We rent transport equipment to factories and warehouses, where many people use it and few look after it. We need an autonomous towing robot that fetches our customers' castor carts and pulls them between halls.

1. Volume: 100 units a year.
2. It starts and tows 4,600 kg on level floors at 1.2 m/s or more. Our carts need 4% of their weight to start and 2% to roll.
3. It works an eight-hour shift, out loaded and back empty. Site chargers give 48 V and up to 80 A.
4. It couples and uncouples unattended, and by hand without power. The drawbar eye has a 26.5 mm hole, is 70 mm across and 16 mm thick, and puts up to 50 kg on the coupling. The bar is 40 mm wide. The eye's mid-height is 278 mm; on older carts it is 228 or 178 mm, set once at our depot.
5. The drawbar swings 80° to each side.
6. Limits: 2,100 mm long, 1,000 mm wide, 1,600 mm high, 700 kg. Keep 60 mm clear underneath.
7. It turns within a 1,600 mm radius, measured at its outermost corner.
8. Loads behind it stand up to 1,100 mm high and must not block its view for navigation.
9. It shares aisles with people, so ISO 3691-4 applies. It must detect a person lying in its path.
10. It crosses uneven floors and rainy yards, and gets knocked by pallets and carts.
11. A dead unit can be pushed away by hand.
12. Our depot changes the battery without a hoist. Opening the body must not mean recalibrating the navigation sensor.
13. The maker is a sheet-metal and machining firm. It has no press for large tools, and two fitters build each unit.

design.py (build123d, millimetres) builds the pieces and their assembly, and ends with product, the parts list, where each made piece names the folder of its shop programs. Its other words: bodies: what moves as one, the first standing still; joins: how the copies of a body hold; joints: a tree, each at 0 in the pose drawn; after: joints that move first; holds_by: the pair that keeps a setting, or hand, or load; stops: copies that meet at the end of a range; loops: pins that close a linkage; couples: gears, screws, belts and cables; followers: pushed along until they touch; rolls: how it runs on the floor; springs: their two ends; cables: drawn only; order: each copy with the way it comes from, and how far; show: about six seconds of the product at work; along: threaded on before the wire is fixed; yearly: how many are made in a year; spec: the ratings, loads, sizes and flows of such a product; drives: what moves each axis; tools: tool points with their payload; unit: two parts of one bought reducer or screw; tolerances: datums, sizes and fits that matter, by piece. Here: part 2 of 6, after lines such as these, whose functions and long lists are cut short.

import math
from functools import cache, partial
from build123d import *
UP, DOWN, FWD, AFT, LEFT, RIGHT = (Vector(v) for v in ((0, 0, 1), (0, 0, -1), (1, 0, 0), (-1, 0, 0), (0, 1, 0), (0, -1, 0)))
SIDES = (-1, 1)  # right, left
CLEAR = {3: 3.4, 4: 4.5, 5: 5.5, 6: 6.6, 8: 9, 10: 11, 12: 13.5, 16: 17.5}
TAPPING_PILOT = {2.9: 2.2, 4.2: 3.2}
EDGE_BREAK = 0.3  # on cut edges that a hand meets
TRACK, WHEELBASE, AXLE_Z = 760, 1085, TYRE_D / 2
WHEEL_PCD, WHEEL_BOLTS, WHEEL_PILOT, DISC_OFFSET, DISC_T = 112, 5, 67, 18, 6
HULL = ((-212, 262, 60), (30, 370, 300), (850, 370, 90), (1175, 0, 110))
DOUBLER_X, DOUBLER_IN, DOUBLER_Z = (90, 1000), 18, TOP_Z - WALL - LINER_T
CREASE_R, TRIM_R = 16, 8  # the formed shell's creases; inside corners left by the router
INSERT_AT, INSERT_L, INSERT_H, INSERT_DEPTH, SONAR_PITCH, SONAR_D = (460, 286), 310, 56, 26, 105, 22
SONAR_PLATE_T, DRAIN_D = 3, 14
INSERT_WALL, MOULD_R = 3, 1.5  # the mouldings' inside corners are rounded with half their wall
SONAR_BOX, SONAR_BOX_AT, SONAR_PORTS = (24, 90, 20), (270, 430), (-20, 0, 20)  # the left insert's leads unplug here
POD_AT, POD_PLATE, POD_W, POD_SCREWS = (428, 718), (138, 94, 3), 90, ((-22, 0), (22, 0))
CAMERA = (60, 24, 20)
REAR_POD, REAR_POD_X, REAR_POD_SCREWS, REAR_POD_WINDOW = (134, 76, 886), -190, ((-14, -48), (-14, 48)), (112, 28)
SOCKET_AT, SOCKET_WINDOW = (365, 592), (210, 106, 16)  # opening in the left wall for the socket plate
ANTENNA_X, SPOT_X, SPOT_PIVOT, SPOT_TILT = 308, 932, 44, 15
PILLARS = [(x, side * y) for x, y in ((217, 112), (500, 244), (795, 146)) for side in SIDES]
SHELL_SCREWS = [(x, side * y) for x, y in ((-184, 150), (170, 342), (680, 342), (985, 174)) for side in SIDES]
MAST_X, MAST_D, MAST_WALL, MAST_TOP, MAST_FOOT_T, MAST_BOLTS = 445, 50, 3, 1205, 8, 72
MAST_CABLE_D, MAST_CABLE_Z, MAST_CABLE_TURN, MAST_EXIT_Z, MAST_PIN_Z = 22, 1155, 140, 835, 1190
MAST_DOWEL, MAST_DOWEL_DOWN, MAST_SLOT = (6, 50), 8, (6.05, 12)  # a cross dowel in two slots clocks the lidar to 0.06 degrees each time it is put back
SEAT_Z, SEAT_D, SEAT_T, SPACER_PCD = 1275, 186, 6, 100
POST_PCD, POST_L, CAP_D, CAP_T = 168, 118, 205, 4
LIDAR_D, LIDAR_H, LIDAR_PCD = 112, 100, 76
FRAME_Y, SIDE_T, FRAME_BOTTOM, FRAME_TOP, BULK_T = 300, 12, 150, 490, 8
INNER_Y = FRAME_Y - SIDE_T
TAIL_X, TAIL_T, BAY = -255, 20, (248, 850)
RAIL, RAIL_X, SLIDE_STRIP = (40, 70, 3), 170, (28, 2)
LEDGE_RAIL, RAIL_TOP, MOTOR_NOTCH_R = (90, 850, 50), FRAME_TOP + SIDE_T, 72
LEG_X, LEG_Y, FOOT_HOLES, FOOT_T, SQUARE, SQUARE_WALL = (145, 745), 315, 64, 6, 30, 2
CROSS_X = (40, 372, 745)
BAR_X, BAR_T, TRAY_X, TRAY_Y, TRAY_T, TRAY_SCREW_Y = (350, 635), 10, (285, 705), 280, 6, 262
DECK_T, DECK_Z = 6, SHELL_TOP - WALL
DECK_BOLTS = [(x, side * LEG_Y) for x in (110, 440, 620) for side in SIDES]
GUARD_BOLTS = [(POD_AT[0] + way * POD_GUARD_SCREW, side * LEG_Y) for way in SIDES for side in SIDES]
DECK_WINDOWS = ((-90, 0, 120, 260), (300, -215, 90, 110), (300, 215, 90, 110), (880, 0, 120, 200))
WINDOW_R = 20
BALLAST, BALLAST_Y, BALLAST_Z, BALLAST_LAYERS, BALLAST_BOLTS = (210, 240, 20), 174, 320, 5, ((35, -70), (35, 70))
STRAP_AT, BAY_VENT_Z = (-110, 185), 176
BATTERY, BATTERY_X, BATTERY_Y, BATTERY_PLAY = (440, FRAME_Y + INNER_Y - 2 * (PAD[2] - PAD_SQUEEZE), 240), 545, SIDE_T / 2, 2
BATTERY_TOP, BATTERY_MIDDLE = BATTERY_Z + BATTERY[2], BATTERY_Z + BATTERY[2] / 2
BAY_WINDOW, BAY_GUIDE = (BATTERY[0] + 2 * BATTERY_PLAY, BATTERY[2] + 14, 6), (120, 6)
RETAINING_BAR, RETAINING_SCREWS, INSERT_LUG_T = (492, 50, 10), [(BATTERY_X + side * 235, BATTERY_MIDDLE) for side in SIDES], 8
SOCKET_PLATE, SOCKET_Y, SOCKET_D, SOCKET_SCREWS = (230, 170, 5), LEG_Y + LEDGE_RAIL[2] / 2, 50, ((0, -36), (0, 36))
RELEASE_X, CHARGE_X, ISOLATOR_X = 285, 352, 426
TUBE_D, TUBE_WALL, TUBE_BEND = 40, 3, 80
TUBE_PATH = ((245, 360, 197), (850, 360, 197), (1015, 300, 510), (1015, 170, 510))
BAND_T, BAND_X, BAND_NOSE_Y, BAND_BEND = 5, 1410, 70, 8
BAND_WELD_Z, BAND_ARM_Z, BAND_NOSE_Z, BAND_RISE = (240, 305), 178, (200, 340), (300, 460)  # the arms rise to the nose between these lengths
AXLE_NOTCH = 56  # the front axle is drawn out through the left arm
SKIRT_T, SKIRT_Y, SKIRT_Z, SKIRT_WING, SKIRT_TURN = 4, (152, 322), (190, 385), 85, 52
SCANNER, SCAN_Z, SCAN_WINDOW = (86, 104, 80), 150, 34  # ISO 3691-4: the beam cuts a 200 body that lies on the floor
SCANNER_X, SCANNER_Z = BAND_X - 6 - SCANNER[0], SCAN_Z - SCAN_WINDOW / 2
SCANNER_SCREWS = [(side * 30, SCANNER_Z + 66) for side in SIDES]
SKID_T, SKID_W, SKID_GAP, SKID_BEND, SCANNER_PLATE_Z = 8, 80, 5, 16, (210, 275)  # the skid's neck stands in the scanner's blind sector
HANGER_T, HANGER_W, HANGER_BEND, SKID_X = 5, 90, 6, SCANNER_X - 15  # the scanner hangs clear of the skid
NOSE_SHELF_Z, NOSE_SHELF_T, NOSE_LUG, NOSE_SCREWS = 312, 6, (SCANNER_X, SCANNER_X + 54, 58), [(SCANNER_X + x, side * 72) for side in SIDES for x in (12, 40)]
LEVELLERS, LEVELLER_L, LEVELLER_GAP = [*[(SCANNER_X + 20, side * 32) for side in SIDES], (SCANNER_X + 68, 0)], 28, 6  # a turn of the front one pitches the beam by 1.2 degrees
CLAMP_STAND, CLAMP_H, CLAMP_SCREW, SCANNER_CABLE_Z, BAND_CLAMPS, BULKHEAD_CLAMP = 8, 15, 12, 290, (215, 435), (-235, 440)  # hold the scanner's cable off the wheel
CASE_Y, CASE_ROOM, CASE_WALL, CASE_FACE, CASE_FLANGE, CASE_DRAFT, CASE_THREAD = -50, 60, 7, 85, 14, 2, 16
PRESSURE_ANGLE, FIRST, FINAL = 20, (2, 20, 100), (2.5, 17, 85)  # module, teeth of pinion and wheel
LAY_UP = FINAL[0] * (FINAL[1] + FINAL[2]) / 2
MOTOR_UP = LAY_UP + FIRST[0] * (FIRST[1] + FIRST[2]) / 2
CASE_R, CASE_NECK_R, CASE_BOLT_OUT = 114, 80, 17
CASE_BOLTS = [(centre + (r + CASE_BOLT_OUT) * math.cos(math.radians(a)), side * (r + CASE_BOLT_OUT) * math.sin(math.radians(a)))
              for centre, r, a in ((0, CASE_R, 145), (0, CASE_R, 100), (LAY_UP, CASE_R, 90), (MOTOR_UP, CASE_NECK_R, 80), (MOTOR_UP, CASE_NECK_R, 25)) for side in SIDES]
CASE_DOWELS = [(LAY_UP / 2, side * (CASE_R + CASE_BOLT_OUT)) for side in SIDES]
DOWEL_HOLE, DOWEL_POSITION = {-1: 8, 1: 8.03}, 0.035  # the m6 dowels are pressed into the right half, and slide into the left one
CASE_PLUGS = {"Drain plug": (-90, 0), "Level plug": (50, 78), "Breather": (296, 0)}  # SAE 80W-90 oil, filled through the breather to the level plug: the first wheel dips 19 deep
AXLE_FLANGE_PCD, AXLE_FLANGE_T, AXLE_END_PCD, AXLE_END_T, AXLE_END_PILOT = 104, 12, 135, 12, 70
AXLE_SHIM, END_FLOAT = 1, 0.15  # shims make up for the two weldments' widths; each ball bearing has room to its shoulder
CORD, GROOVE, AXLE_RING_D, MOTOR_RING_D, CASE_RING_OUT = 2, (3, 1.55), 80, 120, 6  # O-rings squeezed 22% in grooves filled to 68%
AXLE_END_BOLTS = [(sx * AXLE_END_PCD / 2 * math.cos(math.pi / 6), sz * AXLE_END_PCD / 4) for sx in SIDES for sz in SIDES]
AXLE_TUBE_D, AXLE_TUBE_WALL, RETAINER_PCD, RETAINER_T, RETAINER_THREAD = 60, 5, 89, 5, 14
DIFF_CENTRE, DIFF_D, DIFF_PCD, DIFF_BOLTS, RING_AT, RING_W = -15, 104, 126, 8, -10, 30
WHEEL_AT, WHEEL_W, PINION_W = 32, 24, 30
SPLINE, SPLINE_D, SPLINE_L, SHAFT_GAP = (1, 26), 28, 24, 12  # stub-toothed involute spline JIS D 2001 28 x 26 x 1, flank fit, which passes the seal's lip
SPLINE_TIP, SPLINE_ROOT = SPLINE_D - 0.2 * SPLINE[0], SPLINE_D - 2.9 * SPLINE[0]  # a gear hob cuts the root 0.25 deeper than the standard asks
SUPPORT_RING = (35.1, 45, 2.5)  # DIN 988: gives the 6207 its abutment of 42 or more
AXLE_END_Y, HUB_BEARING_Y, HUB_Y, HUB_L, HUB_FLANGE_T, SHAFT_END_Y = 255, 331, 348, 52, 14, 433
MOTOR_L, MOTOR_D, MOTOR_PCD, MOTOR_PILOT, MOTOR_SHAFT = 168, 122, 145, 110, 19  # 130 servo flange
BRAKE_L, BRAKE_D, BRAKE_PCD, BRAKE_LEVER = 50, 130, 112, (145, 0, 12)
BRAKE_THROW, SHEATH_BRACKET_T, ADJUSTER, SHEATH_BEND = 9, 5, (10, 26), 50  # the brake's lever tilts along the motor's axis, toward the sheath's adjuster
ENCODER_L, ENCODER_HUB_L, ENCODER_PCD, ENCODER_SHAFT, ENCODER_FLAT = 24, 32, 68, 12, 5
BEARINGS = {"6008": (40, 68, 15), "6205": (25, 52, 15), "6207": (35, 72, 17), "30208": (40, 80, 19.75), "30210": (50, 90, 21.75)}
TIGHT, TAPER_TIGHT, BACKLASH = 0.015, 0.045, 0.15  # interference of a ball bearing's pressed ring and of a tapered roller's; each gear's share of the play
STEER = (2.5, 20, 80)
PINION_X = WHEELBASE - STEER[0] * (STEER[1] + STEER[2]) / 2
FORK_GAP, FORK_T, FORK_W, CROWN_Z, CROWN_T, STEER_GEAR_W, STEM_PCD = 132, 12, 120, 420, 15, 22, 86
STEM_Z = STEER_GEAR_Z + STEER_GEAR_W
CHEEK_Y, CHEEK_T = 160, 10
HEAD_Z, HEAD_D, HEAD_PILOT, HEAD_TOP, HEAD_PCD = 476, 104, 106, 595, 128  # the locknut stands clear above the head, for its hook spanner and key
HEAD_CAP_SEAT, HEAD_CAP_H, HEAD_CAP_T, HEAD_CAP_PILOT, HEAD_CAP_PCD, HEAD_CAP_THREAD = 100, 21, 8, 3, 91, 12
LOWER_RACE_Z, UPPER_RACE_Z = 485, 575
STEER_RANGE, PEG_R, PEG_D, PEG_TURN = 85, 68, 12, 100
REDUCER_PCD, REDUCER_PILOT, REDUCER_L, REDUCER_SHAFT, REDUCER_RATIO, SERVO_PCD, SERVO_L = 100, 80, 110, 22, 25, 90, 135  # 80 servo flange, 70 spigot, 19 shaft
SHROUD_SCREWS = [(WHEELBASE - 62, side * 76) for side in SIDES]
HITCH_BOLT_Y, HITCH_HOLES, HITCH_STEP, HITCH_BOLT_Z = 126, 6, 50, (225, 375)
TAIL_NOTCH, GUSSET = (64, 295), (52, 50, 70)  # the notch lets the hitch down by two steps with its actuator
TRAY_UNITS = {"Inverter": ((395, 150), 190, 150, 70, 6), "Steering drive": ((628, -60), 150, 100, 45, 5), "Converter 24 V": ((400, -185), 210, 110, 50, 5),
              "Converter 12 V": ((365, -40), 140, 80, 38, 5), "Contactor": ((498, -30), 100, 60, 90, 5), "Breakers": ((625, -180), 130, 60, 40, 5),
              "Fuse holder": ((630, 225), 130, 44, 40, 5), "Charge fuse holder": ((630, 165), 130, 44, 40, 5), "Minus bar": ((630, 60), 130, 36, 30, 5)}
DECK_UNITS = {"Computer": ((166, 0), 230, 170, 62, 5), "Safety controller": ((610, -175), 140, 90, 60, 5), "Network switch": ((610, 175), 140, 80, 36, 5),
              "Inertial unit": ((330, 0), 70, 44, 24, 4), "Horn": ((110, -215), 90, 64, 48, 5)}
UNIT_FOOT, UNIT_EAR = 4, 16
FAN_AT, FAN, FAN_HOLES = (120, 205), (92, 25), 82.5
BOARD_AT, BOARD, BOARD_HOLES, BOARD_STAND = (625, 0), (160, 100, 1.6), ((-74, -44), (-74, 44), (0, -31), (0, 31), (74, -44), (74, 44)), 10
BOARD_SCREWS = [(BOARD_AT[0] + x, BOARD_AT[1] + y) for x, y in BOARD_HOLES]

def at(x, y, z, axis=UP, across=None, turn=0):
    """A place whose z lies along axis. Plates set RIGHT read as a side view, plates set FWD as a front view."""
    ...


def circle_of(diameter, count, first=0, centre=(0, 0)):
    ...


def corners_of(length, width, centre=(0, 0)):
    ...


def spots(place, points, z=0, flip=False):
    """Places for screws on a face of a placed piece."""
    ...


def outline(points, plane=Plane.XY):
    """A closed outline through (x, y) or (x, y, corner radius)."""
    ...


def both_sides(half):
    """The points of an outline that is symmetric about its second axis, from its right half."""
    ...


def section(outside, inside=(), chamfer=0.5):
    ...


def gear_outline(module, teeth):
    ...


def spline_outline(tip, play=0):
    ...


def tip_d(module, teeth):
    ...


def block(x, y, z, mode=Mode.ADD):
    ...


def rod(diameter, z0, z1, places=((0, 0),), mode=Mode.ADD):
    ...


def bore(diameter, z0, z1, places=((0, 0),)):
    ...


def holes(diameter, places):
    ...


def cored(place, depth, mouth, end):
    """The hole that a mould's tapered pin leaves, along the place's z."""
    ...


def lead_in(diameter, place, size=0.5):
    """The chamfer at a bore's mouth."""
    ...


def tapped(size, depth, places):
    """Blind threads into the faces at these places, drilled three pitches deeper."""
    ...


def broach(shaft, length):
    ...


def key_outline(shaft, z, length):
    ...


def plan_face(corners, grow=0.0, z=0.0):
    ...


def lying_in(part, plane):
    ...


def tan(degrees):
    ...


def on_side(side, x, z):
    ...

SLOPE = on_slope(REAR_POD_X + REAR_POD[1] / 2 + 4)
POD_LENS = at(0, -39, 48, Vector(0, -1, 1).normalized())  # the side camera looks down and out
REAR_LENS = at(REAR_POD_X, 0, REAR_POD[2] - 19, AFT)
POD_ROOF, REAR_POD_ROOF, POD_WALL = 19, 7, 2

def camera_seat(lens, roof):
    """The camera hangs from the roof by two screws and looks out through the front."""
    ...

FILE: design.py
def make_side_pod():
    with BuildPart() as pod:
        for wall, mode in ((0, Mode.ADD), (POD_WALL, Mode.SUBTRACT)):
            with BuildPart(mode=mode) as box:
                with Locations(POD_LENS * Pos(0, 0, -wall)):
                    Box(POD_W - 2 * wall, CAMERA[1] + 2 * (POD_ROOF - wall), 82 - 2 * wall, align=(Align.CENTER, Align.CENTER, Align.MAX))
                fillet(box.edges(), 4 - wall)
        split(bisect_by=Plane.XY)
        for x, y in POD_SCREWS:
            block((x - math.copysign(5, x), math.copysign(POD_W / 2 - 1, x)), (y - 4.5, y + 4.5), (0, 13))
        camera_seat(POD_LENS, POD_ROOF)
        bore(TAPPING_PILOT[4.2], 0, 11, POD_SCREWS)
    return pod.part


def rear_pod_body(wall):
    width, depth, top = REAR_POD
    with BuildPart() as body:
        with BuildSketch(Plane.YZ.offset(REAR_POD_X + wall)), Locations((0, top - 40)):
            RectangleRounded(width - 2 * wall, 80 - 2 * wall, 18 - wall)
        extrude(amount=depth)
        fillet(body.faces().sort_by(Axis.X)[0].edges(), 4 - wall)
    return body.part


def make_rear_pod():
    bosses = spots(SLOPE, REAR_POD_SCREWS)
    with BuildPart() as pod:
        add(rear_pod_body(0))
        add(rear_pod_body(POD_WALL), mode=Mode.SUBTRACT)
        rod(10, 0, 40, bosses)
        add(rear_pod_body(0), mode=Mode.INTERSECT)
        split(bisect_by=Plane(SLOPE))
        with BuildSketch(Plane(REAR_LENS)):
            RectangleRounded(*REAR_POD_WINDOW, 9)
        extrude(amount=-0.8, mode=Mode.SUBTRACT)
        camera_seat(REAR_LENS, REAR_POD_ROOF)
        bore(TAPPING_PILOT[4.2], 0, 14, bosses)
    return pod.part


INSERT_FACE = on_side(-1, *INSERT_AT)
INSERT_FLOOR = at(INSERT_AT[0], INSERT_FACE.position.Y + INSERT_DEPTH, INSERT_AT[1], RIGHT)
INSERT_REACH = -FRAME_Y - INSERT_FLOOR.position.Y
INSERT_SCREWS = [(side * SONAR_PITCH / 2, 0) for side in SIDES]
SONARS = [(k * SONAR_PITCH, 0) for k in (-1, 0, 1)]
INSERT_MOUTH = INSERT_FLOOR.inverse() * INSERT_FACE
DRAIN = at(0, -INSERT_H / 2, INSERT_DEPTH / 2, RIGHT)


def insert_tray(wall):
    """The drafted tray, drawn in by so much."""
    with BuildPart() as tray:
        with BuildSketch(Plane.XY.offset(wall - INSERT_WALL)):
            SlotOverall(INSERT_L - 2 * wall - 1, INSERT_H - 2 * wall - 1)
        extrude(amount=INSERT_DEPTH + 10, taper=-1)
        fillet(tray.faces().sort_by(Axis.Z)[0].edges(), MOULD_R + INSERT_WALL - wall)
    return tray.part


def insert_moulding():
    """The recess for three ultrasonic sensors. Its two legs tie the shell's sill to the chassis; it is let into the wall"""
    with BuildPart() as insert:
        add(insert_tray(0))
        split(bisect_by=Plane(INSERT_MOUTH), keep=Keep.BOTTOM)
        with BuildSketch(Plane(INSERT_MOUTH)):
            SlotOverall(INSERT_L + 6, INSERT_H + 6)
        extrude(amount=2)
        add(insert_tray(INSERT_WALL), mode=Mode.SUBTRACT)
        with Locations(*INSERT_SCREWS):
            Cone(6.2, 6.2 + INSERT_REACH * tan(0.6), INSERT_REACH, align=(Align.CENTER, Align.CENTER, Align.MAX))
        fillet(insert.edges(Select.NEW), MOULD_R)
        for leg in spots(Location(), INSERT_SCREWS, -INSERT_REACH):
            cored(leg, INSERT_REACH, CLEAR[6] + 1.1, CLEAR[6] - 0.1)
        holes(SONAR_D + 0.3, SONARS)
    return insert.part


def make_side_insert():
    with BuildPart() as insert:
        add(insert_moulding())
        bore(DRAIN_D, 2, -5, [DRAIN])
    return insert.part


def make_sonar_plate():
    """Covers the flat of the insert's floor."""
    margin = 2 * (INSERT_WALL + MOULD_R) + 1
    with BuildPart() as plate:
        with BuildSketch():
            SlotOverall(INSERT_L - margin, INSERT_H - margin)
        extrude(amount=SONAR_PLATE_T)
        holes(SONAR_D + 0.3, SONARS)
        holes(CLEAR[6], INSERT_SCREWS)
    return plate.part


SPOT_GAP, SPOT_T = 56, 3


def make_spot_bracket():
    half, r = SPOT_GAP / 2, SPOT_T
    with BuildPart() as bracket:
        extrude(outline(both_sides([(half + SPOT_T, 0, r + SPOT_T), (half + SPOT_T, 80), (half, 80), (half, SPOT_T, r)]), Plane.YZ), 22, both=True)
        extrude(outline(both_sides([(22, 0), (22, SPOT_PIVOT + 13, 15)]), Plane.XZ), SPOT_GAP, both=True, mode=Mode.INTERSECT)
        bore(CLEAR[8], -SPOT_GAP, SPOT_GAP, [at(0, 0, SPOT_PIVOT, RIGHT)])
        bore(CLEAR[8], 0, SPOT_T)
    return bracket.part


def make_spot_backing():
    """Spreads a knock on the lamp over the cover's wall"""
    with BuildPart() as plate:
        with BuildSketch():
            RectangleRounded(70, 110, 10)
        extrude(amount=SPOT_T)
        holes(CLEAR[8], [(0, 0)])
    return plate.part


# ---------------------------------------------------------------- mast

MAST_L = MAST_TOP - DECK_Z - MAST_FOOT_T
MAST_FLANGE_T, MAST_SPIGOT = 8, 30
SPACER_L = SEAT_Z - MAST_TOP - MAST_FLANGE_T
MAST_HEAD = ([(MAST_D - 2 * MAST_WALL - 0.3, MAST_SPIGOT), (124, MAST_SPIGOT + MAST_FLANGE_T), (MAST_D, MAST_SPIGOT + MAST_FLANGE_T + SPACER_L)], [(20, MAST_SPIGOT + MAST_FLANGE_T + SPACER_L)])
SPACER = ([(12, SPACER_L)], [(CLEAR[5], SPACER_L)])
POST, POST_THREAD = ([(10, POST_L)],), (5, 14)
PILLAR_L = DOUBLER_Z - DECK_Z
PILLAR, PILLAR_THREAD = ([(20, PILLAR_L)],), (6, 16)
MAST_CABLE_WAY = Vector(math.cos(math.radians(MAST_CABLE_TURN)), math.sin(math.radians(MAST_CABLE_TURN)))


def make_mast():
    foot = DECK_Z + MAST_FOOT_T
    with BuildPart() as mast:
        rod(MAST_D, 0, MAST_L)
        bore(MAST_D - 2 * MAST_WALL, 0, MAST_L)
        bore(MAST_CABLE_D, 0, MAST_D, [at(0, 0, MAST_CABLE_Z - foot, MAST_CABLE_WAY, UP), at(0, 0, MAST_EXIT_Z - foot, LEFT)])
        bore(CLEAR[5], 0, MAST_D, [at(0, 0, MAST_PIN_Z - foot, way) for way in (FWD, AFT)])
        block((-MAST_SLOT[0] / 2, MAST_SLOT[0] / 2), (-MAST_D, MAST_D), (MAST_L - MAST_SLOT[1], MAST_L), Mode.SUBTRACT)
    return mast.part


def make_mast_foot():
    with BuildPart() as foot:
        with BuildSketch():
            RectangleRounded(MAST_BOLTS + 24, MAST_BOLTS + 24, 10)
        extrude(amount=MAST_FOOT_T)
        holes(CLEAR[6], corners_of(MAST_BOLTS, MAST_BOLTS))
        holes(30, [(0, 0)])
    return foot.part


def make_mast_head():
    with BuildPart() as head:
        revolve(section(*MAST_HEAD), Axis.Z)
        holes(CLEAR[5], circle_of(SPACER_PCD, 4, 45))
        bore(5, 0, MAST_D, [at(0, 0, MAST_SPIGOT - MAST_TOP + MAST_PIN_Z, way) for way in (FWD, AFT)])
        bore(MAST_DOWEL[0], -MAST_D, MAST_D, [at(0, 0, MAST_SPIGOT - MAST_DOWEL_DOWN, LEFT)])
    return head.part


def make_seat_spacer():
    with BuildPart() as spacer:
        revolve(section(*SPACER), Axis.Z)
    return spacer.part


def make_lidar_seat():
    with BuildPart() as seat:
        rod(SEAT_D, 0, SEAT_T)
        holes(CLEAR[5], circle_of(POST_PCD, 4, 45) + circle_of(LIDAR_PCD, 4))
        holes(5, circle_of(SPACER_PCD, 4, 45))
        holes(18, [tuple(MAST_CABLE_WAY * 68)[:2]])
    return seat.part


def make_cap_post():
    with BuildPart() as post:
        revolve(section(*POST), Axis.Z)
        tapped(*POST_THREAD, [at(0, 0, POST_L), at(0, 0, 0, DOWN)])
    return post.part


def make_lidar_cap():
    with BuildPart() as cap:
        rod(CAP_D, 0, CAP_T)
        holes(CLEAR[5], circle_of(POST_PCD, 4, 45))
    return cap.part


def make_pillar():
    with BuildPart() as pillar:
        revolve(section(*PILLAR), Axis.Z)
        tapped(*PILLAR_THREAD, [at(0, 0, PILLAR_L), at(0, 0, 0, DOWN)])
    return pillar.part


# ---------------------------------------------------------------- chassis: flat plates are drawn in the robot's own side, front or plan view

def side_plate():
    """The axle goes up into the lower slot. Through the upper one come off encoder, brake and motor on the left, and the breather on the right."""
    slot = AXLE_END_PILOT / 2 + 0.25
    with BuildPart() as plate:
        extrude(outline([(TAIL_X, SKIRT_Z[0]), (-120, FRAME_BOTTOM), (BAY[1] + BULK_T, FRAME_BOTTOM), (BAY[1] + BULK_T, FRAME_TOP), (-150, FRAME_TOP, 20), (TAIL_X, 390)]), SIDE_T, dir=UP)
        with BuildSketch():
            for z, radius in ((AXLE_Z - 50, slot), (AXLE_Z + MOTOR_UP + 50, MOTOR_NOTCH_R)):
                with Locations((0, z)):
                    SlotCenterToCenter(100, 2 * radius, rotation=90)
        extrude(amount=SIDE_T, mode=Mode.SUBTRACT)
        holes(12, [(x, AXLE_Z + z) for x, z in AXLE_END_BOLTS])
    return plate.part


INSERT_LEGS = [(INSERT_AT[0] + x, INSERT_AT[1]) for x, _ in INSERT_SCREWS]
SONAR_BOX_SCREWS = [(0, side * (SONAR_BOX[1] / 2 - 7)) for side in SIDES]


def make_side_plate():
    with BuildPart() as plate:
        add(side_plate())
        holes(6, INSERT_LEGS)
    return plate.part


def make_left_side_plate():
    """The top rail and the floor carry the loads round the pack's window."""
    with BuildPart() as plate:
        add(side_plate())
        with BuildSketch(), Locations((BATTERY_X, BATTERY_MIDDLE)):
            RectangleRounded(*BAY_WINDOW)
        extrude(amount=SIDE_T, mode=Mode.SUBTRACT)
        holes(8, RETAINING_SCREWS)
        holes(4, [(SONAR_BOX_AT[0], SONAR_BOX_AT[1] + z) for _, z in SONAR_BOX_SCREWS])
    return plate.part


FLOOR_DRAIN_D = 20


def make_floor():
    with BuildPart() as floor:
        block(BAY, (-INNER_Y, INNER_Y), (0, BULK_T))
        holes(FLOOR_DRAIN_D, [(x, 0) for x in (BAY[0] + 35, BATTERY_X, BAY[1] - 35)])
    return floor.part


BULKHEAD_SCREW = (BULKHEAD_CLAMP[0] + CLAMP_SCREW, BULKHEAD_CLAMP[1])


def make_bulkhead():
    with BuildPart() as plate:
        block((-INNER_Y, INNER_Y), (FRAME_BOTTOM, FRAME_TOP), (0, BULK_T))
        with BuildSketch(), Locations((0, BAY_VENT_Z)):
            SlotOverall(120, 22)
        extrude(amount=BULK_T, mode=Mode.SUBTRACT)
        holes(8, [STRAP_AT])
        holes(5, [BULKHEAD_SCREW])
    return plate.part


def make_tail_plate():
    notch_y, notch_z = TAIL_NOTCH
    with BuildPart() as plate:
        extrude(outline(both_sides([(FRAME_Y, SKIRT_Z[0]), (FRAME_Y, 390), (220, FRAME_TOP, 20), (notch_y, FRAME_TOP), (notch_y, notch_z, 10)])), TAIL_T, dir=UP)
        holes(16, [(side * HITCH_BOLT_Y, z) for side in SIDES for z in HITCH_BOLT_Z])
        holes(12, [(side * (BALLAST_Y + y), BALLAST_Z + z) for side in SIDES for y, z in BALLAST_BOLTS])
    return plate.part


def make_top_rail():
    x0, x1, width = LEDGE_RAIL
    with BuildPart() as rail:
        extrude(outline([(x0, -width / 2, 6), (x1, -width / 2, 6), (x1, width / 2, 6), (x0, width / 2, 6)]), SIDE_T, dir=UP)
        holes(8, [(x + side * FOOT_HOLES / 2, 0) for x in LEG_X for side in SIDES] + [(x, 0) for x in BAR_X])
    return rail.part


def make_socket_plate():
    """Stands on the left top rail behind the shell's opening, with the brake's release, the charging inlet and the isolator."""
    (length, height, thickness), (middle, z) = SOCKET_PLATE, SOCKET_AT
    x0, x1, top = middle - length / 2, middle + length / 2, FRAME_TOP + height
    with BuildPart() as plate:
        extrude(outline([(x0, FRAME_TOP), (x1, FRAME_TOP), (x1, top, 10), (x0, top, 10)]), thickness, dir=UP)
        holes(16.5, [(RELEASE_X, z)])
        for x in (CHARGE_X, ISOLATOR_X):
            holes(SOCKET_D + 1, [(x, z)])
            holes(4, [(x + dx, z + dz) for dx, dz in SOCKET_SCREWS])
    return plate.part


def box_tube(width, height, wall, length):
    with BuildPart() as tube:
        with BuildSketch():
            RectangleRounded(width, height, 2 * wall)
            RectangleRounded(width - 2 * wall, height - 2 * wall, wall, mode=Mode.SUBTRACT)
        extrude(amount=length)
    return tube.part


BATTERY_RAIL_L = 2 * INNER_Y - 40


def make_battery_rail():
    return box_tube(*RAIL, BATTERY_RAIL_L)


def make_battery_guide():
    """Stands across the floor before and behind the pack; its corners clear the floor's seams."""
    height, thickness = BAY_GUIDE
    with BuildPart() as guide:
        extrude(outline(both_sides([(INNER_Y - 10, 0), (INNER_Y, 10), (INNER_Y, height)])), thickness, dir=UP)
    return guide.part


def make_retaining_bar():
    with BuildPart() as bar:
        with BuildSketch(), Locations((BATTERY_X, BATTERY_MIDDLE)):
            RectangleRounded(*RETAINING_BAR[:2], 8)
        extrude(amount=RETAINING_BAR[2])
        holes(CLEAR[8], RETAINING_SCREWS)
    return bar.part


def make_insert_lug():
    """Hangs behind the retaining bar, flush with the side plate, for the left insert's legs."""
    (x0, z), (x1, _) = INSERT_LEGS
    with BuildPart() as lug:
        extrude(outline([(x0 - 14, z - 14, 8), (x1 + 14, z - 14, 8), (x1 + 14, BATTERY_MIDDLE + 10), (x0 - 14, BATTERY_MIDDLE + 10)]), INSERT_LUG_T, dir=UP)
        holes(6, INSERT_LEGS)
    return lug.part


def make_outrigger():
    _, y, z = TUBE_PATH[0]
    with BuildPart() as plate:
        extrude(outline([(FRAME_Y, FRAME_BOTTOM + 5), (y - 6, z - TUBE_D / 2 - 4), (y - 6, z + TUBE_D / 2 + 4), (FRAME_Y, z + TUBE_D / 2 + 4)]), BULK_T, dir=UP)
        holes(TUBE_D, [(y, z)])
    return plate.part


def make_steering_cheek():
    x0, (x1, _, z) = BAY[1] + BULK_T, TUBE_PATH[-1]
    with BuildPart() as plate:
        extrude(outline([(x0, 330), (x1 + 25, FRAME_TOP - 14, 20), (x1 + 25, z + 23, 16), (x0, z + 23, 8)]), CHEEK_T, dir=UP)
        holes(12, [(x1, z)])
    return plate.part


PEGS = [(WHEELBASE + PEG_R * math.cos(math.radians(PEG_TURN)), side * PEG_R * math.sin(math.radians(PEG_TURN))) for side in SIDES]


DECK_BORES = ((WHEELBASE, HEAD_PILOT), (PINION_X, REDUCER_PILOT))


def make_steering_deck():
    with BuildPart() as deck:
        half = [(BAY[1], CHEEK_Y), (TUBE_PATH[-1][0] + 25, CHEEK_Y), (WHEELBASE + 80, 48, 40)]
        extrude(outline([(x, -y, *r) for x, y, *r in half] + half[::-1]), SIDE_T, dir=UP)
        for x, diameter in DECK_BORES:
            holes(diameter, [(x, 0)])
            lead_in(diameter, at(x, 0, SIDE_T))
        holes(10, circle_of(HEAD_PCD, 4, 45, (WHEELBASE, 0)))
        holes(6, circle_of(REDUCER_PCD, 4, 45, (PINION_X, 0)))
        holes(PEG_D, PEGS)
        holes(CLEAR[4], SHROUD_SCREWS)
    return deck.part


def tube_path(side):
    return [Vector(x, side * y, z) for x, y, z in TUBE_PATH]


def guard_tube(side):
    with BuildPart() as tube:
        with BuildLine() as path:
            FilletPolyline(*tube_path(side), radius=TUBE_BEND)
        with BuildSketch(Plane(tube_path(side)[0], z_dir=FWD)):
            Circle(TUBE_D / 2)
            Circle(TUBE_D / 2 - TUBE_WALL, mode=Mode.SUBTRACT)
        sweep(path=path.line)
    return tube.part


def make_right_guard_tube():
    return guard_tube(-1)


def make_left_guard_tube():
    return guard_tube(1)


def band_arm():
    """The middle plane of the band's right arm, from the tube's rising leg to the nose; its z points outward."""
    foot, knee = tube_path(-1)[1:3]
    root = foot + (knee - foot) * ((sum(BAND_WELD_Z) / 2 - foot.Z) / (knee.Z - foot.Z))
    run = Vector(BAND_X - root.X, -BAND_NOSE_Y - root.Y).normalized()
    return Plane((root.X, root.Y, 0), x_dir=run, z_dir=run.cross(UP))


ARM = band_arm()


def arm_y(x, out):
    """Where a face of the right arm, so far outside its middle, passes this x."""
    p = ARM.origin + ARM.z_dir * out
    return p.Y + (x - p.X) * ARM.x_dir.Y / ARM.x_dir.X


def in_arm(along):
    """A place for the scanner's cable on the right arm's inner face."""
    return at(*ARM.from_local_coords((along, SCANNER_CABLE_Z, -BAND_T / 2)), -ARM.z_dir, ARM.x_dir)


def bent_band():
    """One strip round the front wheel and the scanner, welded along the tubes' rising legs."""
    foot, knee = tube_path(-1)[1:3]
    slope = (knee - foot).dot(ARM.x_dir) / (knee.Z - foot.Z)
    edge = lambda z: (z - sum(BAND_WELD_Z) / 2) * slope + TUBE_D / 2 * math.hypot(1, slope)
    (heel, top), (low, high), (start, end) = BAND_WELD_Z, BAND_NOSE_Z, BAND_RISE
    front, half = BAND_X + BAND_T, BAND_T / 2
    with BuildPart() as band:
        extrude(outline([tuple(ARM.origin + ARM.z_dir * half)[:2], (front, arm_y(front, half), BAND_BEND + BAND_T), (front, 0), (BAND_X, 0),
                         (BAND_X, arm_y(BAND_X, -half), BAND_BEND), tuple(ARM.origin - ARM.z_dir * half)[:2]]), high, dir=UP)
        side_view = [(edge(heel) + 8, BAND_ARM_Z + 14), (start, BAND_ARM_Z, 60), (end, low, 60), (end + 300, low), (end + 300, high), (end, high, 60), (start, top, 60), (edge(top), top), (edge(heel), heel)]
        extrude(outline(side_view, ARM), 400, both=True, mode=Mode.INTERSECT)
        mirror(about=Plane.XZ)
        with BuildSketch(Plane(ARM.origin + LEFT * (-2 * ARM.origin.Y), x_dir=(ARM.x_dir.X, -ARM.x_dir.Y), z_dir=(-ARM.z_dir.X, ARM.z_dir.Y))):
            with Locations(((WHEELBASE - ARM.origin.X) / ARM.x_dir.X, AXLE_Z - AXLE_NOTCH / 2)):
                SlotCenterToCenter(AXLE_NOTCH, AXLE_NOTCH, rotation=90)
        extrude(amount=BAND_T, both=True, mode=Mode.SUBTRACT)
        bore(5, 1, -2 * BAND_T, [in_arm(along) * Pos(0, CLAMP_SCREW, 0) for along in BAND_CLAMPS])
    return band.part


def make_guard_band():
    """Both sides of its cut edge are broken."""
    with BuildPart() as band:
        add(bent_band())
        noses = [f for f in band.faces().filter_by(Axis.X) if f.center().X > BAND_X - 1]
        chamfer([e for nose in noses for e in nose.edges().filter_by(Axis.Y)] + [e for arm in band.faces().sort_by(SortBy.AREA)[-4:] for e in arm.outer_wire().edges().sort_by(Axis.X)[:-1]], EDGE_BREAK)
    return band.part


def make_scanner_plate():
    """Spans the band's arms behind the scanner, and bends forward under its window as a skid. It ends behind the band's nose, and touches neither the scanner nor its bracket."""
    back, floor, wide = SKID_X - SKID_T, SCANNER_Z - SKID_GAP, -arm_y(SKID_X, -BAND_T / 2)
    low, high = SCANNER_PLATE_Z
    with BuildPart() as plate:
        extrude(outline([(back, high), (back, floor - SKID_T, SKID_BEND + SKID_T), (BAND_X, floor - SKID_T), (BAND_X, floor), (SKID_X, floor, SKID_BEND), (SKID_X, high)], Plane.XZ), wide, both=True)
        extrude(outline(both_sides([(SKID_W / 2, 0), (SKID_W / 2, SCANNER_Z + SCAN_WINDOW + 5, 10), (wide, low), (wide, high)]), Plane.YZ), BAND_X, dir=FWD, mode=Mode.INTERSECT)
        fillet(plate.edges().filter_by(Axis.Z).group_by(Axis.X)[-1], 20)
    return plate.part


def make_shelf_lug():
    """Drawn in plan on the band's right arm; the scanner goes down between the two."""
    x0, x1, y = NOSE_LUG
    with BuildPart() as lug:
        extrude(outline([(x0, arm_y(x0, -BAND_T / 2)), (x1, arm_y(x1, -BAND_T / 2)), (x1, -y, 6), (x0, -y, 6)]), NOSE_SHELF_T, dir=UP)
        holes(6, NOSE_SCREWS[:2])
    return lug.part


def make_scanner_shelf():
    """Lies in the band's nose without touching it."""
    half = [(x, arm_y(x, -BAND_T / 2 - 5), 6) for x in (SCANNER_X, BAND_X - 5)]
    with BuildPart() as shelf:
        extrude(outline(half + [(x, -y, r) for x, y, r in half[::-1]]), NOSE_SHELF_T, dir=UP)
        holes(CLEAR[6], NOSE_SCREWS)
        holes(12, LEVELLERS)
    return shelf.part


HANGER_TOP = NOSE_SHELF_Z - LEVELLER_GAP


def make_scanner_bracket():
    """Hangs under the shelf on three levelling screws, which set the beam's pitch and roll."""
    back, front, foot, under = SCANNER_X - HANGER_T, LEVELLERS[-1][0] + 12, SCANNER_SCREWS[0][1] - 12, HANGER_TOP - HANGER_T
    with BuildPart() as bracket:
        extrude(outline([(back, foot), (SCANNER_X, foot), (SCANNER_X, under, HANGER_BEND), (front, under), (front, HANGER_TOP), (back, HANGER_TOP, HANGER_BEND + HANGER_T)], Plane.XZ), HANGER_W / 2, both=True)
        fillet(bracket.edges().filter_by(Axis.Z).group_by(Axis.X)[-1] + bracket.edges().filter_by(Axis.X).group_by(Axis.Z)[0], 8)
        bore(CLEAR[6], 0, -HANGER_T, [at(SCANNER_X, y, z, FWD) for y, z in SCANNER_SCREWS])
        bore(6, under, HANGER_TOP, LEVELLERS)
    return bracket.part


def make_skirt():
    """Drawn in plan: a flat on the tail plate and a wing turned toward the wheel."""
    flat, turn, r = SKIRT_Y[1] - SKIRT_Y[0], math.radians(SKIRT_TURN), 6
    wing, out = Vector(math.sin(turn), math.cos(turn)), Vector(-math.cos(turn), math.sin(turn))
    tip = Vector(0, flat) + wing * SKIRT_WING
    with BuildPart() as skirt:
        extrude(outline([(0, 0), (0, flat, r), (tip.X, tip.Y), tuple(tip + out * SKIRT_T)[:2], (-SKIRT_T, flat + SKIRT_T * math.tan(turn / 2), r + SKIRT_T), (-SKIRT_T, 0)]),
                (SKIRT_Z[1] - SKIRT_Z[0]) / 2, both=True)
    return skirt.part


def make_ballast():
    with BuildPart() as plate:
        with BuildSketch():
            RectangleRounded(*BALLAST[:2], 12)
        extrude(amount=BALLAST[2])
        holes(CLEAR[12], BALLAST_BOLTS)
    return plate.part


def make_battery_bar():
    """Ties the top rails together over the pack, and carries the power tray."""
    with BuildPart() as bar:
        with BuildSketch():
            RectangleRounded(50, 2 * LEG_Y + 40, 8)
        extrude(amount=BAR_T)
        holes(CLEAR[8], [(0, side * LEG_Y) for side in SIDES])
        holes(6, [(0, side * TRAY_SCREW_Y) for side in SIDES])
    return bar.part


def unit_screws(centre, length, width, *_):
    """Wide units have four feet, narrow ones two."""
    return corners_of(length - UNIT_EAR, width - UNIT_EAR, centre) if width > 85 else [(centre[0] + side * (length - UNIT_EAR) / 2, centre[1]) for side in SIDES]


def make_power_tray():
    """The heat plate under the inverter and the converters."""
    with BuildPart() as tray:
        with BuildSketch(), Locations((sum(TRAY_X) / 2, 0)):
            RectangleRounded(TRAY_X[1] - TRAY_X[0], 2 * TRAY_Y, 12)
        extrude(amount=TRAY_T)
        holes(CLEAR[6], [(x, side * TRAY_SCREW_Y) for x in BAR_X for side in SIDES])
        for unit in TRAY_UNITS.values():
            holes(unit[-1], unit_screws(*unit))
    return tray.part


FRAME_Z = DECK_Z - DECK_T - SQUARE / 2
LEG_L = FRAME_Z - SQUARE / 2 - RAIL_TOP - FOOT_T
LONG_X = (CROSS_X[0] - SQUARE, CROSS_X[-1] + SQUARE)
CROSS_L = 2 * LEG_Y - SQUARE
BOSS, BOSS_THREAD, BOSS_HOLE = ([(12, SQUARE)],), (6, 14), 12.2


def make_frame_foot():
    with BuildPart() as foot:
        with BuildSketch():
            RectangleRounded(FOOT_HOLES + 26, 46, 6)
        extrude(amount=FOOT_T)
        holes(CLEAR[8], [(side * FOOT_HOLES / 2, 0) for side in SIDES])
        holes(10.5, [(0, 0)])
    return foot.part


def make_frame_leg():
    return box_tube(SQUARE, SQUARE, SQUARE_WALL, LEG_L)


def make_frame_cross():
    return box_tube(SQUARE, SQUARE, SQUARE_WALL, CROSS_L)


def make_frame_rail():
    with BuildPart() as rail:
        add(box_tube(SQUARE, SQUARE, SQUARE_WALL, LONG_X[1] - LONG_X[0]))
        bore(BOSS_HOLE, -SQUARE, SQUARE, [at(0, 0, x - LONG_X[0], LEFT) for x, y in DECK_BOLTS if y > 0])
        bore(BOSS_HOLE, -SQUARE, SQUARE, [at(0, 0, x - LONG_X[0], FWD) for x, y in GUARD_BOLTS if y > 0])
    return rail.part


def make_deck_boss():
    """Welded through both walls of a rail, so that a screw of the deck or of a pod guard pulls on solid steel."""
    with BuildPart() as boss:
        revolve(section(*BOSS), Axis.Z)
        tapped(*BOSS_THREAD, [at(0, 0, SQUARE)])
    return boss.part


def make_deck():
    """Carries the electronics, the mast and the shell's flange."""
    with BuildPart() as deck:
        extrude(plan_face(HULL, -CREASE_R - 1), DECK_T, dir=UP)
        with BuildSketch():
            for x, y, length, width in DECK_WINDOWS:
                with Locations((x, y)):
                    RectangleRounded(length, width, WINDOW_R)
        extrude(amount=DECK_T, mode=Mode.SUBTRACT)
        holes(FAN[0] - 6, [FAN_AT])
        holes(4, corners_of(FAN_HOLES, FAN_HOLES, FAN_AT))
        holes(3, BOARD_SCREWS)
        holes(6, SHELL_SCREWS)
        holes(CLEAR[6], DECK_BOLTS + PILLARS + corners_of(MAST_BOLTS, MAST_BOLTS, (MAST_X, 0)))
        for unit in DECK_UNITS.values():
            holes(unit[-1], unit_screws(*unit))
    return deck.part


def make_vehicle_board():
    with BuildPart() as board:
        with BuildSketch():
            Rectangle(*BOARD[:2])
        extrude(amount=BOARD[2])
        holes(3.2, BOARD_HOLES)
    return board.part

# ---------------------------------------------------------------- transaxle

def case_outline(grow):
    """Round the gears; x runs from the axle up to the motor."""
    with BuildSketch() as sketch:
        with Locations((LAY_UP / 2, 0)):
            SlotCenterToCenter(LAY_UP, 2 * (CASE_R + grow))
        with Locations(((LAY_UP + MOTOR_UP) / 2, 0)):
            SlotCenterToCenter(MOTOR_UP - LAY_UP, 2 * (CASE_NECK_R + grow))
        fillet([v for v in sketch.vertices() if LAY_UP + 1 < v.X < MOTOR_UP - 1], 50 - grow)
    return sketch.sketch


def case_bosses(side):
    """(x, y, diameter) of each boss on a half's outer face."""
    return [(0, 0, 128), (LAY_UP, 0, 66), *([(MOTOR_UP, 0, 164)] if side > 0 else [(*place, 30) for place in CASE_PLUGS.values()])]


def case_room(stock):
    with BuildPart() as room:
        extrude(Pos(0, 0, -stock) * case_outline(stock * tan(CASE_DRAFT)), CASE_ROOM + stock, dir=UP, taper=CASE_DRAFT)
        fillet(lying_in(room.part, Plane.XY.offset(CASE_ROOM)), 4)
    return room.part


def case_casting(side, stock=0):
    """A half as cast, with so much stock on its joint and bosses."""
    top = CASE_ROOM + CASE_WALL + 1
    with BuildPart() as casting:
        extrude(case_outline(CASE_WALL), top, dir=UP, taper=CASE_DRAFT)
        fillet(lying_in(casting.part, Plane.XY.offset(top)), 5)
        with BuildSketch() as rim:
            add(case_outline(CASE_BOLT_OUT + 10))
            split(bisect_by=Plane.YZ.offset(-CASE_R - 12))
        extrude(amount=CASE_FLANGE, taper=CASE_DRAFT)
        fillet(casting.faces().filter_by(Plane.XY).sort_by(Axis.Z)[1].inner_wires()[0].edges(), 3)
        if stock:
            extrude(rim.sketch, stock, dir=DOWN)
        for x, y, diameter in case_bosses(side):
            with Locations((x, y, CASE_ROOM)):
                Cone(diameter / 2 + 0.5, diameter / 2 + 0.5 - (CASE_FACE + stock - CASE_ROOM) * tan(CASE_DRAFT), CASE_FACE + stock - CASE_ROOM, align=(Align.CENTER, Align.CENTER, Align.MIN))
        fillet([e for e in lying_in(casting.part, Plane.XY.offset(top)) if e.is_closed], 2)
        add(case_room(stock), mode=Mode.SUBTRACT)
    return casting.part


def seal_lines(side):
    """The middle lines of a half's O-ring grooves: on its outer face, and in its joint."""
    circle = lambda x, diameter: Wire.make_circle(diameter / 2, Plane((x, 0, CASE_FACE)))
    return ([circle(0, AXLE_RING_D), circle(MOTOR_UP, MOTOR_RING_D)], []) if side > 0 else ([circle(0, AXLE_RING_D)], [case_outline(CASE_RING_OUT).wire()])


def case_half(side):
    rings, joint = seal_lines(side)
    with BuildPart() as case:
        add(case_casting(side))
        for ring in (ring.edge() for ring in rings):
            with BuildSketch(Plane(ring.arc_center)):
                Circle(ring.radius + GROOVE[0] / 2)
                Circle(ring.radius - GROOVE[0] / 2, mode=Mode.SUBTRACT)
            extrude(amount=-GROOVE[1], mode=Mode.SUBTRACT)
        if joint:
            extrude(case_outline(CASE_RING_OUT + GROOVE[0] / 2) - case_outline(CASE_RING_OUT - GROOVE[0] / 2), GROOVE[1], dir=UP, mode=Mode.SUBTRACT)
        bore(BEARINGS["6008"][1], CASE_ROOM, CASE_FACE)  # H7: the outer rings slide in, up to the axle flanges' spigots
        bore(BEARINGS["6205"][1], CASE_ROOM, CASE_ROOM + BEARINGS["6205"][2] + END_FLOAT, [(LAY_UP, 0)])
        for mouth in (at(0, 0, CASE_FACE), at(0, 0, CASE_ROOM, DOWN)):
            lead_in(BEARINGS["6008"][1], mouth)
        lead_in(BEARINGS["6205"][1], at(LAY_UP, 0, CASE_ROOM, DOWN))
        bore(44, CASE_ROOM, CASE_ROOM + BEARINGS["6205"][2] + 2, [(LAY_UP, 0)])
        tapped(8, CASE_THREAD, spots(Location(), circle_of(AXLE_FLANGE_PCD, 6, 30), CASE_FACE))
        bore(DOWEL_HOLE[side], 0, CASE_FLANGE, CASE_DOWELS)
        bore(CLEAR[8] if side > 0 else 8, 0, CASE_FLANGE, CASE_BOLTS)
        if side > 0:
            bore(MOTOR_PILOT, CASE_ROOM, CASE_FACE, [(MOTOR_UP, 0)])
            lead_in(MOTOR_PILOT, at(MOTOR_UP, 0, CASE_FACE))
            tapped(8, CASE_THREAD, spots(Location(), circle_of(MOTOR_PCD, 4, 45, (MOTOR_UP, 0)), CASE_FACE))
        else:
            bore(12, CASE_ROOM - 1, CASE_FACE, CASE_PLUGS.values())
    return case.part


def make_right_case():
    return case_half(-1)


def make_left_case():
    return case_half(1)


LAY_END = CASE_ROOM + BEARINGS["6205"][2]
LAY_TEETH = (LAY_END + RING_AT - 3, LAY_END + RING_AT + RING_W + 3)
LAY_SHAFT = ([(25 + TIGHT, BEARINGS["6205"][2]), (32, LAY_TEETH[0]), (tip_d(*FINAL[:2]), LAY_TEETH[1]), (35, LAY_END + WHEEL_AT), (30, LAY_END + WHEEL_AT + WHEEL_W - 0.3), (25 + TIGHT, 2 * LAY_END)],)
LAY_KEY = (30, LAY_END + WHEEL_AT + WHEEL_W / 2, 22)  # shaft, middle, length
LAY_SPACER = ([(33, CASE_ROOM - WHEEL_AT - WHEEL_W)], [(25.2, CASE_ROOM - WHEEL_AT - WHEEL_W)])
FIRST_WHEEL = ([(tip_d(FIRST[0], FIRST[2]), WHEEL_W)], [(30, WHEEL_W)])
LIGHTENING = (24, 120, 6, 30)  # holes in the first wheel: diameter, circle, count, first angle
MOTOR_PINION = ([(tip_d(*FIRST[:2]), PINION_W)], [(MOTOR_SHAFT, PINION_W)])
RING_GEAR = ([(tip_d(FINAL[0], FINAL[2]), RING_W)], [(DIFF_D, RING_W)])
END_WASHER = ([(28, 4)], [(CLEAR[6], 4)])


def gear(module, teeth, width, hole):
    with BuildPart() as wheel:
        extrude(gear_outline(module, teeth), width, dir=UP)
        holes(hole, [(0, 0)])
        chamfer([e for e in wheel.edges().filter_by(GeomType.CIRCLE) if e.is_closed], 0.5)
    return wheel.part


def make_lay_shaft():
    with BuildPart() as shaft:
        revolve(section(*LAY_SHAFT), Axis.Z)
        bore(tip_d(*FINAL[:2]) + 1, *LAY_TEETH)
        extrude(Pos(0, 0, LAY_TEETH[0]) * gear_outline(*FINAL[:2]), LAY_TEETH[1] - LAY_TEETH[0], dir=UP)
        extrude(key_outline(*LAY_KEY), 10, dir=FWD, mode=Mode.SUBTRACT)
    return shaft.part


def make_lay_spacer():
    with BuildPart() as spacer:
        revolve(section(*LAY_SPACER), Axis.Z)
    return spacer.part


def make_first_wheel():
    with BuildPart() as wheel:
        add(gear(FIRST[0], FIRST[2], WHEEL_W, 30))
        broach(30, WHEEL_W)
        holes(LIGHTENING[0], circle_of(*LIGHTENING[1:]))
    return wheel.part


def make_motor_pinion():
    with BuildPart() as pinion:
        add(gear(*FIRST[:2], PINION_W, MOTOR_SHAFT))
        broach(MOTOR_SHAFT, PINION_W)
    return pinion.part


def make_ring_gear():
    with BuildPart() as ring:
        add(gear(FINAL[0], FINAL[2], RING_W, DIFF_D))
        holes(CLEAR[10], circle_of(DIFF_PCD, DIFF_BOLTS))
    return ring.part


def make_end_washer():
    with BuildPart() as washer:
        revolve(section(*END_WASHER), Axis.Z)
    return washer.part


FLANGE_SPIGOT = CASE_FACE - CASE_ROOM - BEARINGS["6008"][2] - END_FLOAT
AXLE_FLANGE_L, AXLE_SEAL = FLANGE_SPIGOT + AXLE_FLANGE_T + 36, (30, 47, 7)
AXLE_FLANGE = ([(67.92, FLANGE_SPIGOT), (126, FLANGE_SPIGOT + AXLE_FLANGE_T), (66, AXLE_FLANGE_L - 8), (AXLE_TUBE_D - 2 * AXLE_TUBE_WALL - 0.3, AXLE_FLANGE_L)],
               [(58, 2), (AXLE_SEAL[1], 2 + AXLE_SEAL[2]), (42, AXLE_FLANGE_L)])
AXLE_END_L, AXLE_SEAT = HUB_Y - AXLE_END_Y, FRAME_Y + AXLE_SHIM - AXLE_END_Y
AXLE_END = ([(AXLE_TUBE_D - 2 * AXLE_TUBE_WALL - 0.3, 8), (AXLE_END_PILOT, AXLE_SEAT), (160, AXLE_SEAT + AXLE_END_T), (106, AXLE_END_L)],
            [(43, AXLE_SEAT + 10), (63, HUB_BEARING_Y - AXLE_END_Y), (BEARINGS["6207"][1], AXLE_END_L)])
HUB_FACE = TRACK / 2 + DISC_OFFSET - HUB_Y
HUB = ([(45, 8), (58, HUB_FACE - HUB_FLANGE_T), (140, HUB_FACE), (WHEEL_PILOT - 0.1, HUB_FACE + 8)], [(32, HUB_L), (52, HUB_FACE + 8)])


def axle_tube_start(side):
    return side * CASE_Y + CASE_FACE - FLANGE_SPIGOT + AXLE_FLANGE_L - 8


def axle_tube_length(side):
    return AXLE_END_Y + 8 - axle_tube_start(side)


def axle_tube(side):
    with BuildPart() as tube:
        rod(AXLE_TUBE_D, 0, axle_tube_length(side))
        bore(AXLE_TUBE_D - 2 * AXLE_TUBE_WALL, 0, axle_tube_length(side))
    return tube.part


def make_right_axle_tube():
    return axle_tube(-1)


def make_left_axle_tube():
    return axle_tube(1)


def make_axle_flange():
    with BuildPart() as flange:
        revolve(section(*AXLE_FLANGE), Axis.Z)
        holes(CLEAR[8], circle_of(AXLE_FLANGE_PCD, 6, 30))
    return flange.part


def make_axle_end():
    with BuildPart() as end:
        revolve(section(*AXLE_END), Axis.Z)
        holes(CLEAR[12], AXLE_END_BOLTS)
        tapped(6, RETAINER_THREAD, spots(Location(), circle_of(RETAINER_PCD, 4), AXLE_END_L))
    return end.part


def make_axle_shim():
    with BuildPart() as shim:
        rod(160, 0, AXLE_SHIM)
        with BuildSketch(), Locations((0, 50)):
            SlotCenterToCenter(100, AXLE_END_PILOT + 2, rotation=90)
        extrude(amount=AXLE_SHIM, mode=Mode.SUBTRACT)
        holes(CLEAR[12], AXLE_END_BOLTS)
    return shim.part


def make_bearing_retainer():
    with BuildPart() as ring:
        rod(106, 0, RETAINER_T)
        holes(63, [(0, 0)])
        holes(CLEAR[6], circle_of(RETAINER_PCD, 4))
    return ring.part


def shaft_start(side):
    return side * (CASE_Y + DIFF_CENTRE) + SHAFT_GAP


def half_shaft_steps(side):
    """Spline, the hob's run-out, a 15 degree lead-in to the seal's land, the bar, then bearing, hub and the M20 x 1.5 nut."""
    outer = ((40, HUB_BEARING_Y - SUPPORT_RING[2]), (35 + TIGHT, HUB_Y - 0.5), (31.98, HUB_Y + HUB_L - 2), (17.5, HUB_Y + HUB_L + 2), (20, SHAFT_END_Y))
    return ([(SPLINE_TIP, SPLINE_L), (24.5, SPLINE_L + 12), ((SPLINE_D, AXLE_SEAL[0]), SPLINE_L + 16), (AXLE_SEAL[0], 105), *[(d, y - shaft_start(side)) for d, y in outer]],)


def hub_key(side):
    return 32, HUB_Y + 25 - shaft_start(side), 45


def half_shaft(side):
    with BuildPart() as shaft:
        revolve(section(*half_shaft_steps(side)), Axis.Z)
        bore(SPLINE_D, 0, SPLINE_L)
        extrude(spline_outline(SPLINE_TIP), SPLINE_L, dir=UP)
        extrude(key_outline(*hub_key(side)), 10, dir=FWD, mode=Mode.SUBTRACT)
    return shaft.part


def make_right_half_shaft():
    return half_shaft(-1)


def make_left_half_shaft():
    return half_shaft(1)


def make_rear_hub():
    with BuildPart() as hub:
        revolve(section(*HUB), Axis.Z)
        broach(32, HUB_L)
        holes(12, circle_of(WHEEL_PCD, WHEEL_BOLTS))
    return hub.part


def make_sheath_bracket():
    """Lies under the brake's three screws, round the encoder, and holds the release cable's sheath in line with the lever's throw."""
    reach = BRAKE_LEVER[0]
    with BuildPart() as bracket:
        extrude(outline([(0, -40), (reach + 12, -12, 10), (reach + 12, 12, 10), (0, 40)]), SHEATH_BRACKET_T, dir=UP)
        rod(BRAKE_D, 0, SHEATH_BRACKET_T)
        holes(ENCODER_PCD + 20, [(0, 0)])
        holes(CLEAR[6], circle_of(BRAKE_PCD, 3, 60))
        holes(6, [(reach, 0)])
    return bracket.part


# ---------------------------------------------------------------- steering and front wheel

STEM_PILOT, STEM_FLANGE_T, STEM_TOP = 10, 14, HEAD_TOP + HEAD_CAP_H + ENCODER_HUB_L
STEM_FOOT = STEM_Z - STEM_PILOT
STEM_THREAD = (UPPER_RACE_Z + 19 - STEM_FOOT, UPPER_RACE_Z + 31 - STEM_FOOT)  # M40 x 1.5 for the KMK 8 locknut
STEM = ([(49.97, STEM_PILOT), (HEAD_PILOT - 1, STEM_PILOT + STEM_FLANGE_T), (60, LOWER_RACE_Z - STEM_FOOT), (50 + TAPER_TIGHT, LOWER_RACE_Z + 24 - STEM_FOOT), (46, UPPER_RACE_Z - 4 - STEM_FOOT),
         (39.99, STEM_THREAD[0] - 3), (37.5, STEM_THREAD[0]), (40, STEM_THREAD[1]), (ENCODER_SHAFT, STEM_TOP - STEM_FOOT)],)
HEAD_L, HEAD_FLANGE = HEAD_TOP - HEAD_Z, (RAIL_TOP - HEAD_Z, RAIL_TOP + 12 - HEAD_Z)
LOWER_CUP = LOWER_RACE_Z + BEARINGS["30210"][2] - HEAD_Z
HEAD = ([(HEAD_PILOT - 0.05, HEAD_FLANGE[0]), (148, HEAD_FLANGE[1]), (HEAD_D, HEAD_L - HEAD_CAP_PILOT - 0.5), (HEAD_CAP_SEAT - 0.08, HEAD_L)],
        [(90 - TAPER_TIGHT, LOWER_CUP), (81, LOWER_CUP + 6), (71, UPPER_RACE_Z - HEAD_Z), (80 - TAPER_TIGHT, HEAD_L)])  # abutments 81 and 71, clear of the 30210's and 30208's cages
HEAD_CAP_L = HEAD_CAP_PILOT + HEAD_CAP_H
HEAD_CAP = ([(HEAD_D, HEAD_CAP_L)], [(HEAD_CAP_SEAT, HEAD_CAP_PILOT), (78, HEAD_CAP_L - HEAD_CAP_T), (ENCODER_SHAFT + 2, HEAD_CAP_L)])
STEER_GEAR = ([(tip_d(STEER[0], STEER[2]), STEER_GEAR_W)], [(50, STEER_GEAR_W)])
STEER_PINION_W = STEER_GEAR_W + 1
STEER_PINION = ([(tip_d(*STEER[:2]), STEER_PINION_W)], [(REDUCER_SHAFT, STEER_PINION_W)])
FRONT_HUB_L = 90
FRONT_HUB = ([(WHEEL_PILOT - 0.1, FRONT_HUB_L / 2 + DISC_OFFSET - HUB_FLANGE_T), (140, FRONT_HUB_L / 2 + DISC_OFFSET), (WHEEL_PILOT - 0.1, FRONT_HUB_L)], [(52 - TIGHT, 15), (44, FRONT_HUB_L - 15 - 2 * END_FLOAT), (52 - TIGHT, FRONT_HUB_L)])
HUB_SPACER = ([(32, FRONT_HUB_L - 30)], [(25.2, FRONT_HUB_L - 30)])
FORK_SPACER = ([(32, (FORK_GAP - FRONT_HUB_L) / 2)], [(25.2, (FORK_GAP - FRONT_HUB_L) / 2)])
AXLE_GRIP = FORK_GAP + 2 * FORK_T
FRONT_AXLE = ([(40, 12), (24.98, 10 + AXLE_GRIP), (17.5, 14 + AXLE_GRIP), (20, 45 + AXLE_GRIP)],)
AXLE_FLATS, AXLE_FLATS_L = 32, 8


def make_fork_leg():
    high = CROWN_Z - AXLE_Z
    with BuildPart() as leg:
        extrude(outline(both_sides([(FORK_W / 2 - 10, high), (32, -34, 28)])), FORK_T, dir=UP)
        holes(25.3, [(0, 0)])
    return leg.part
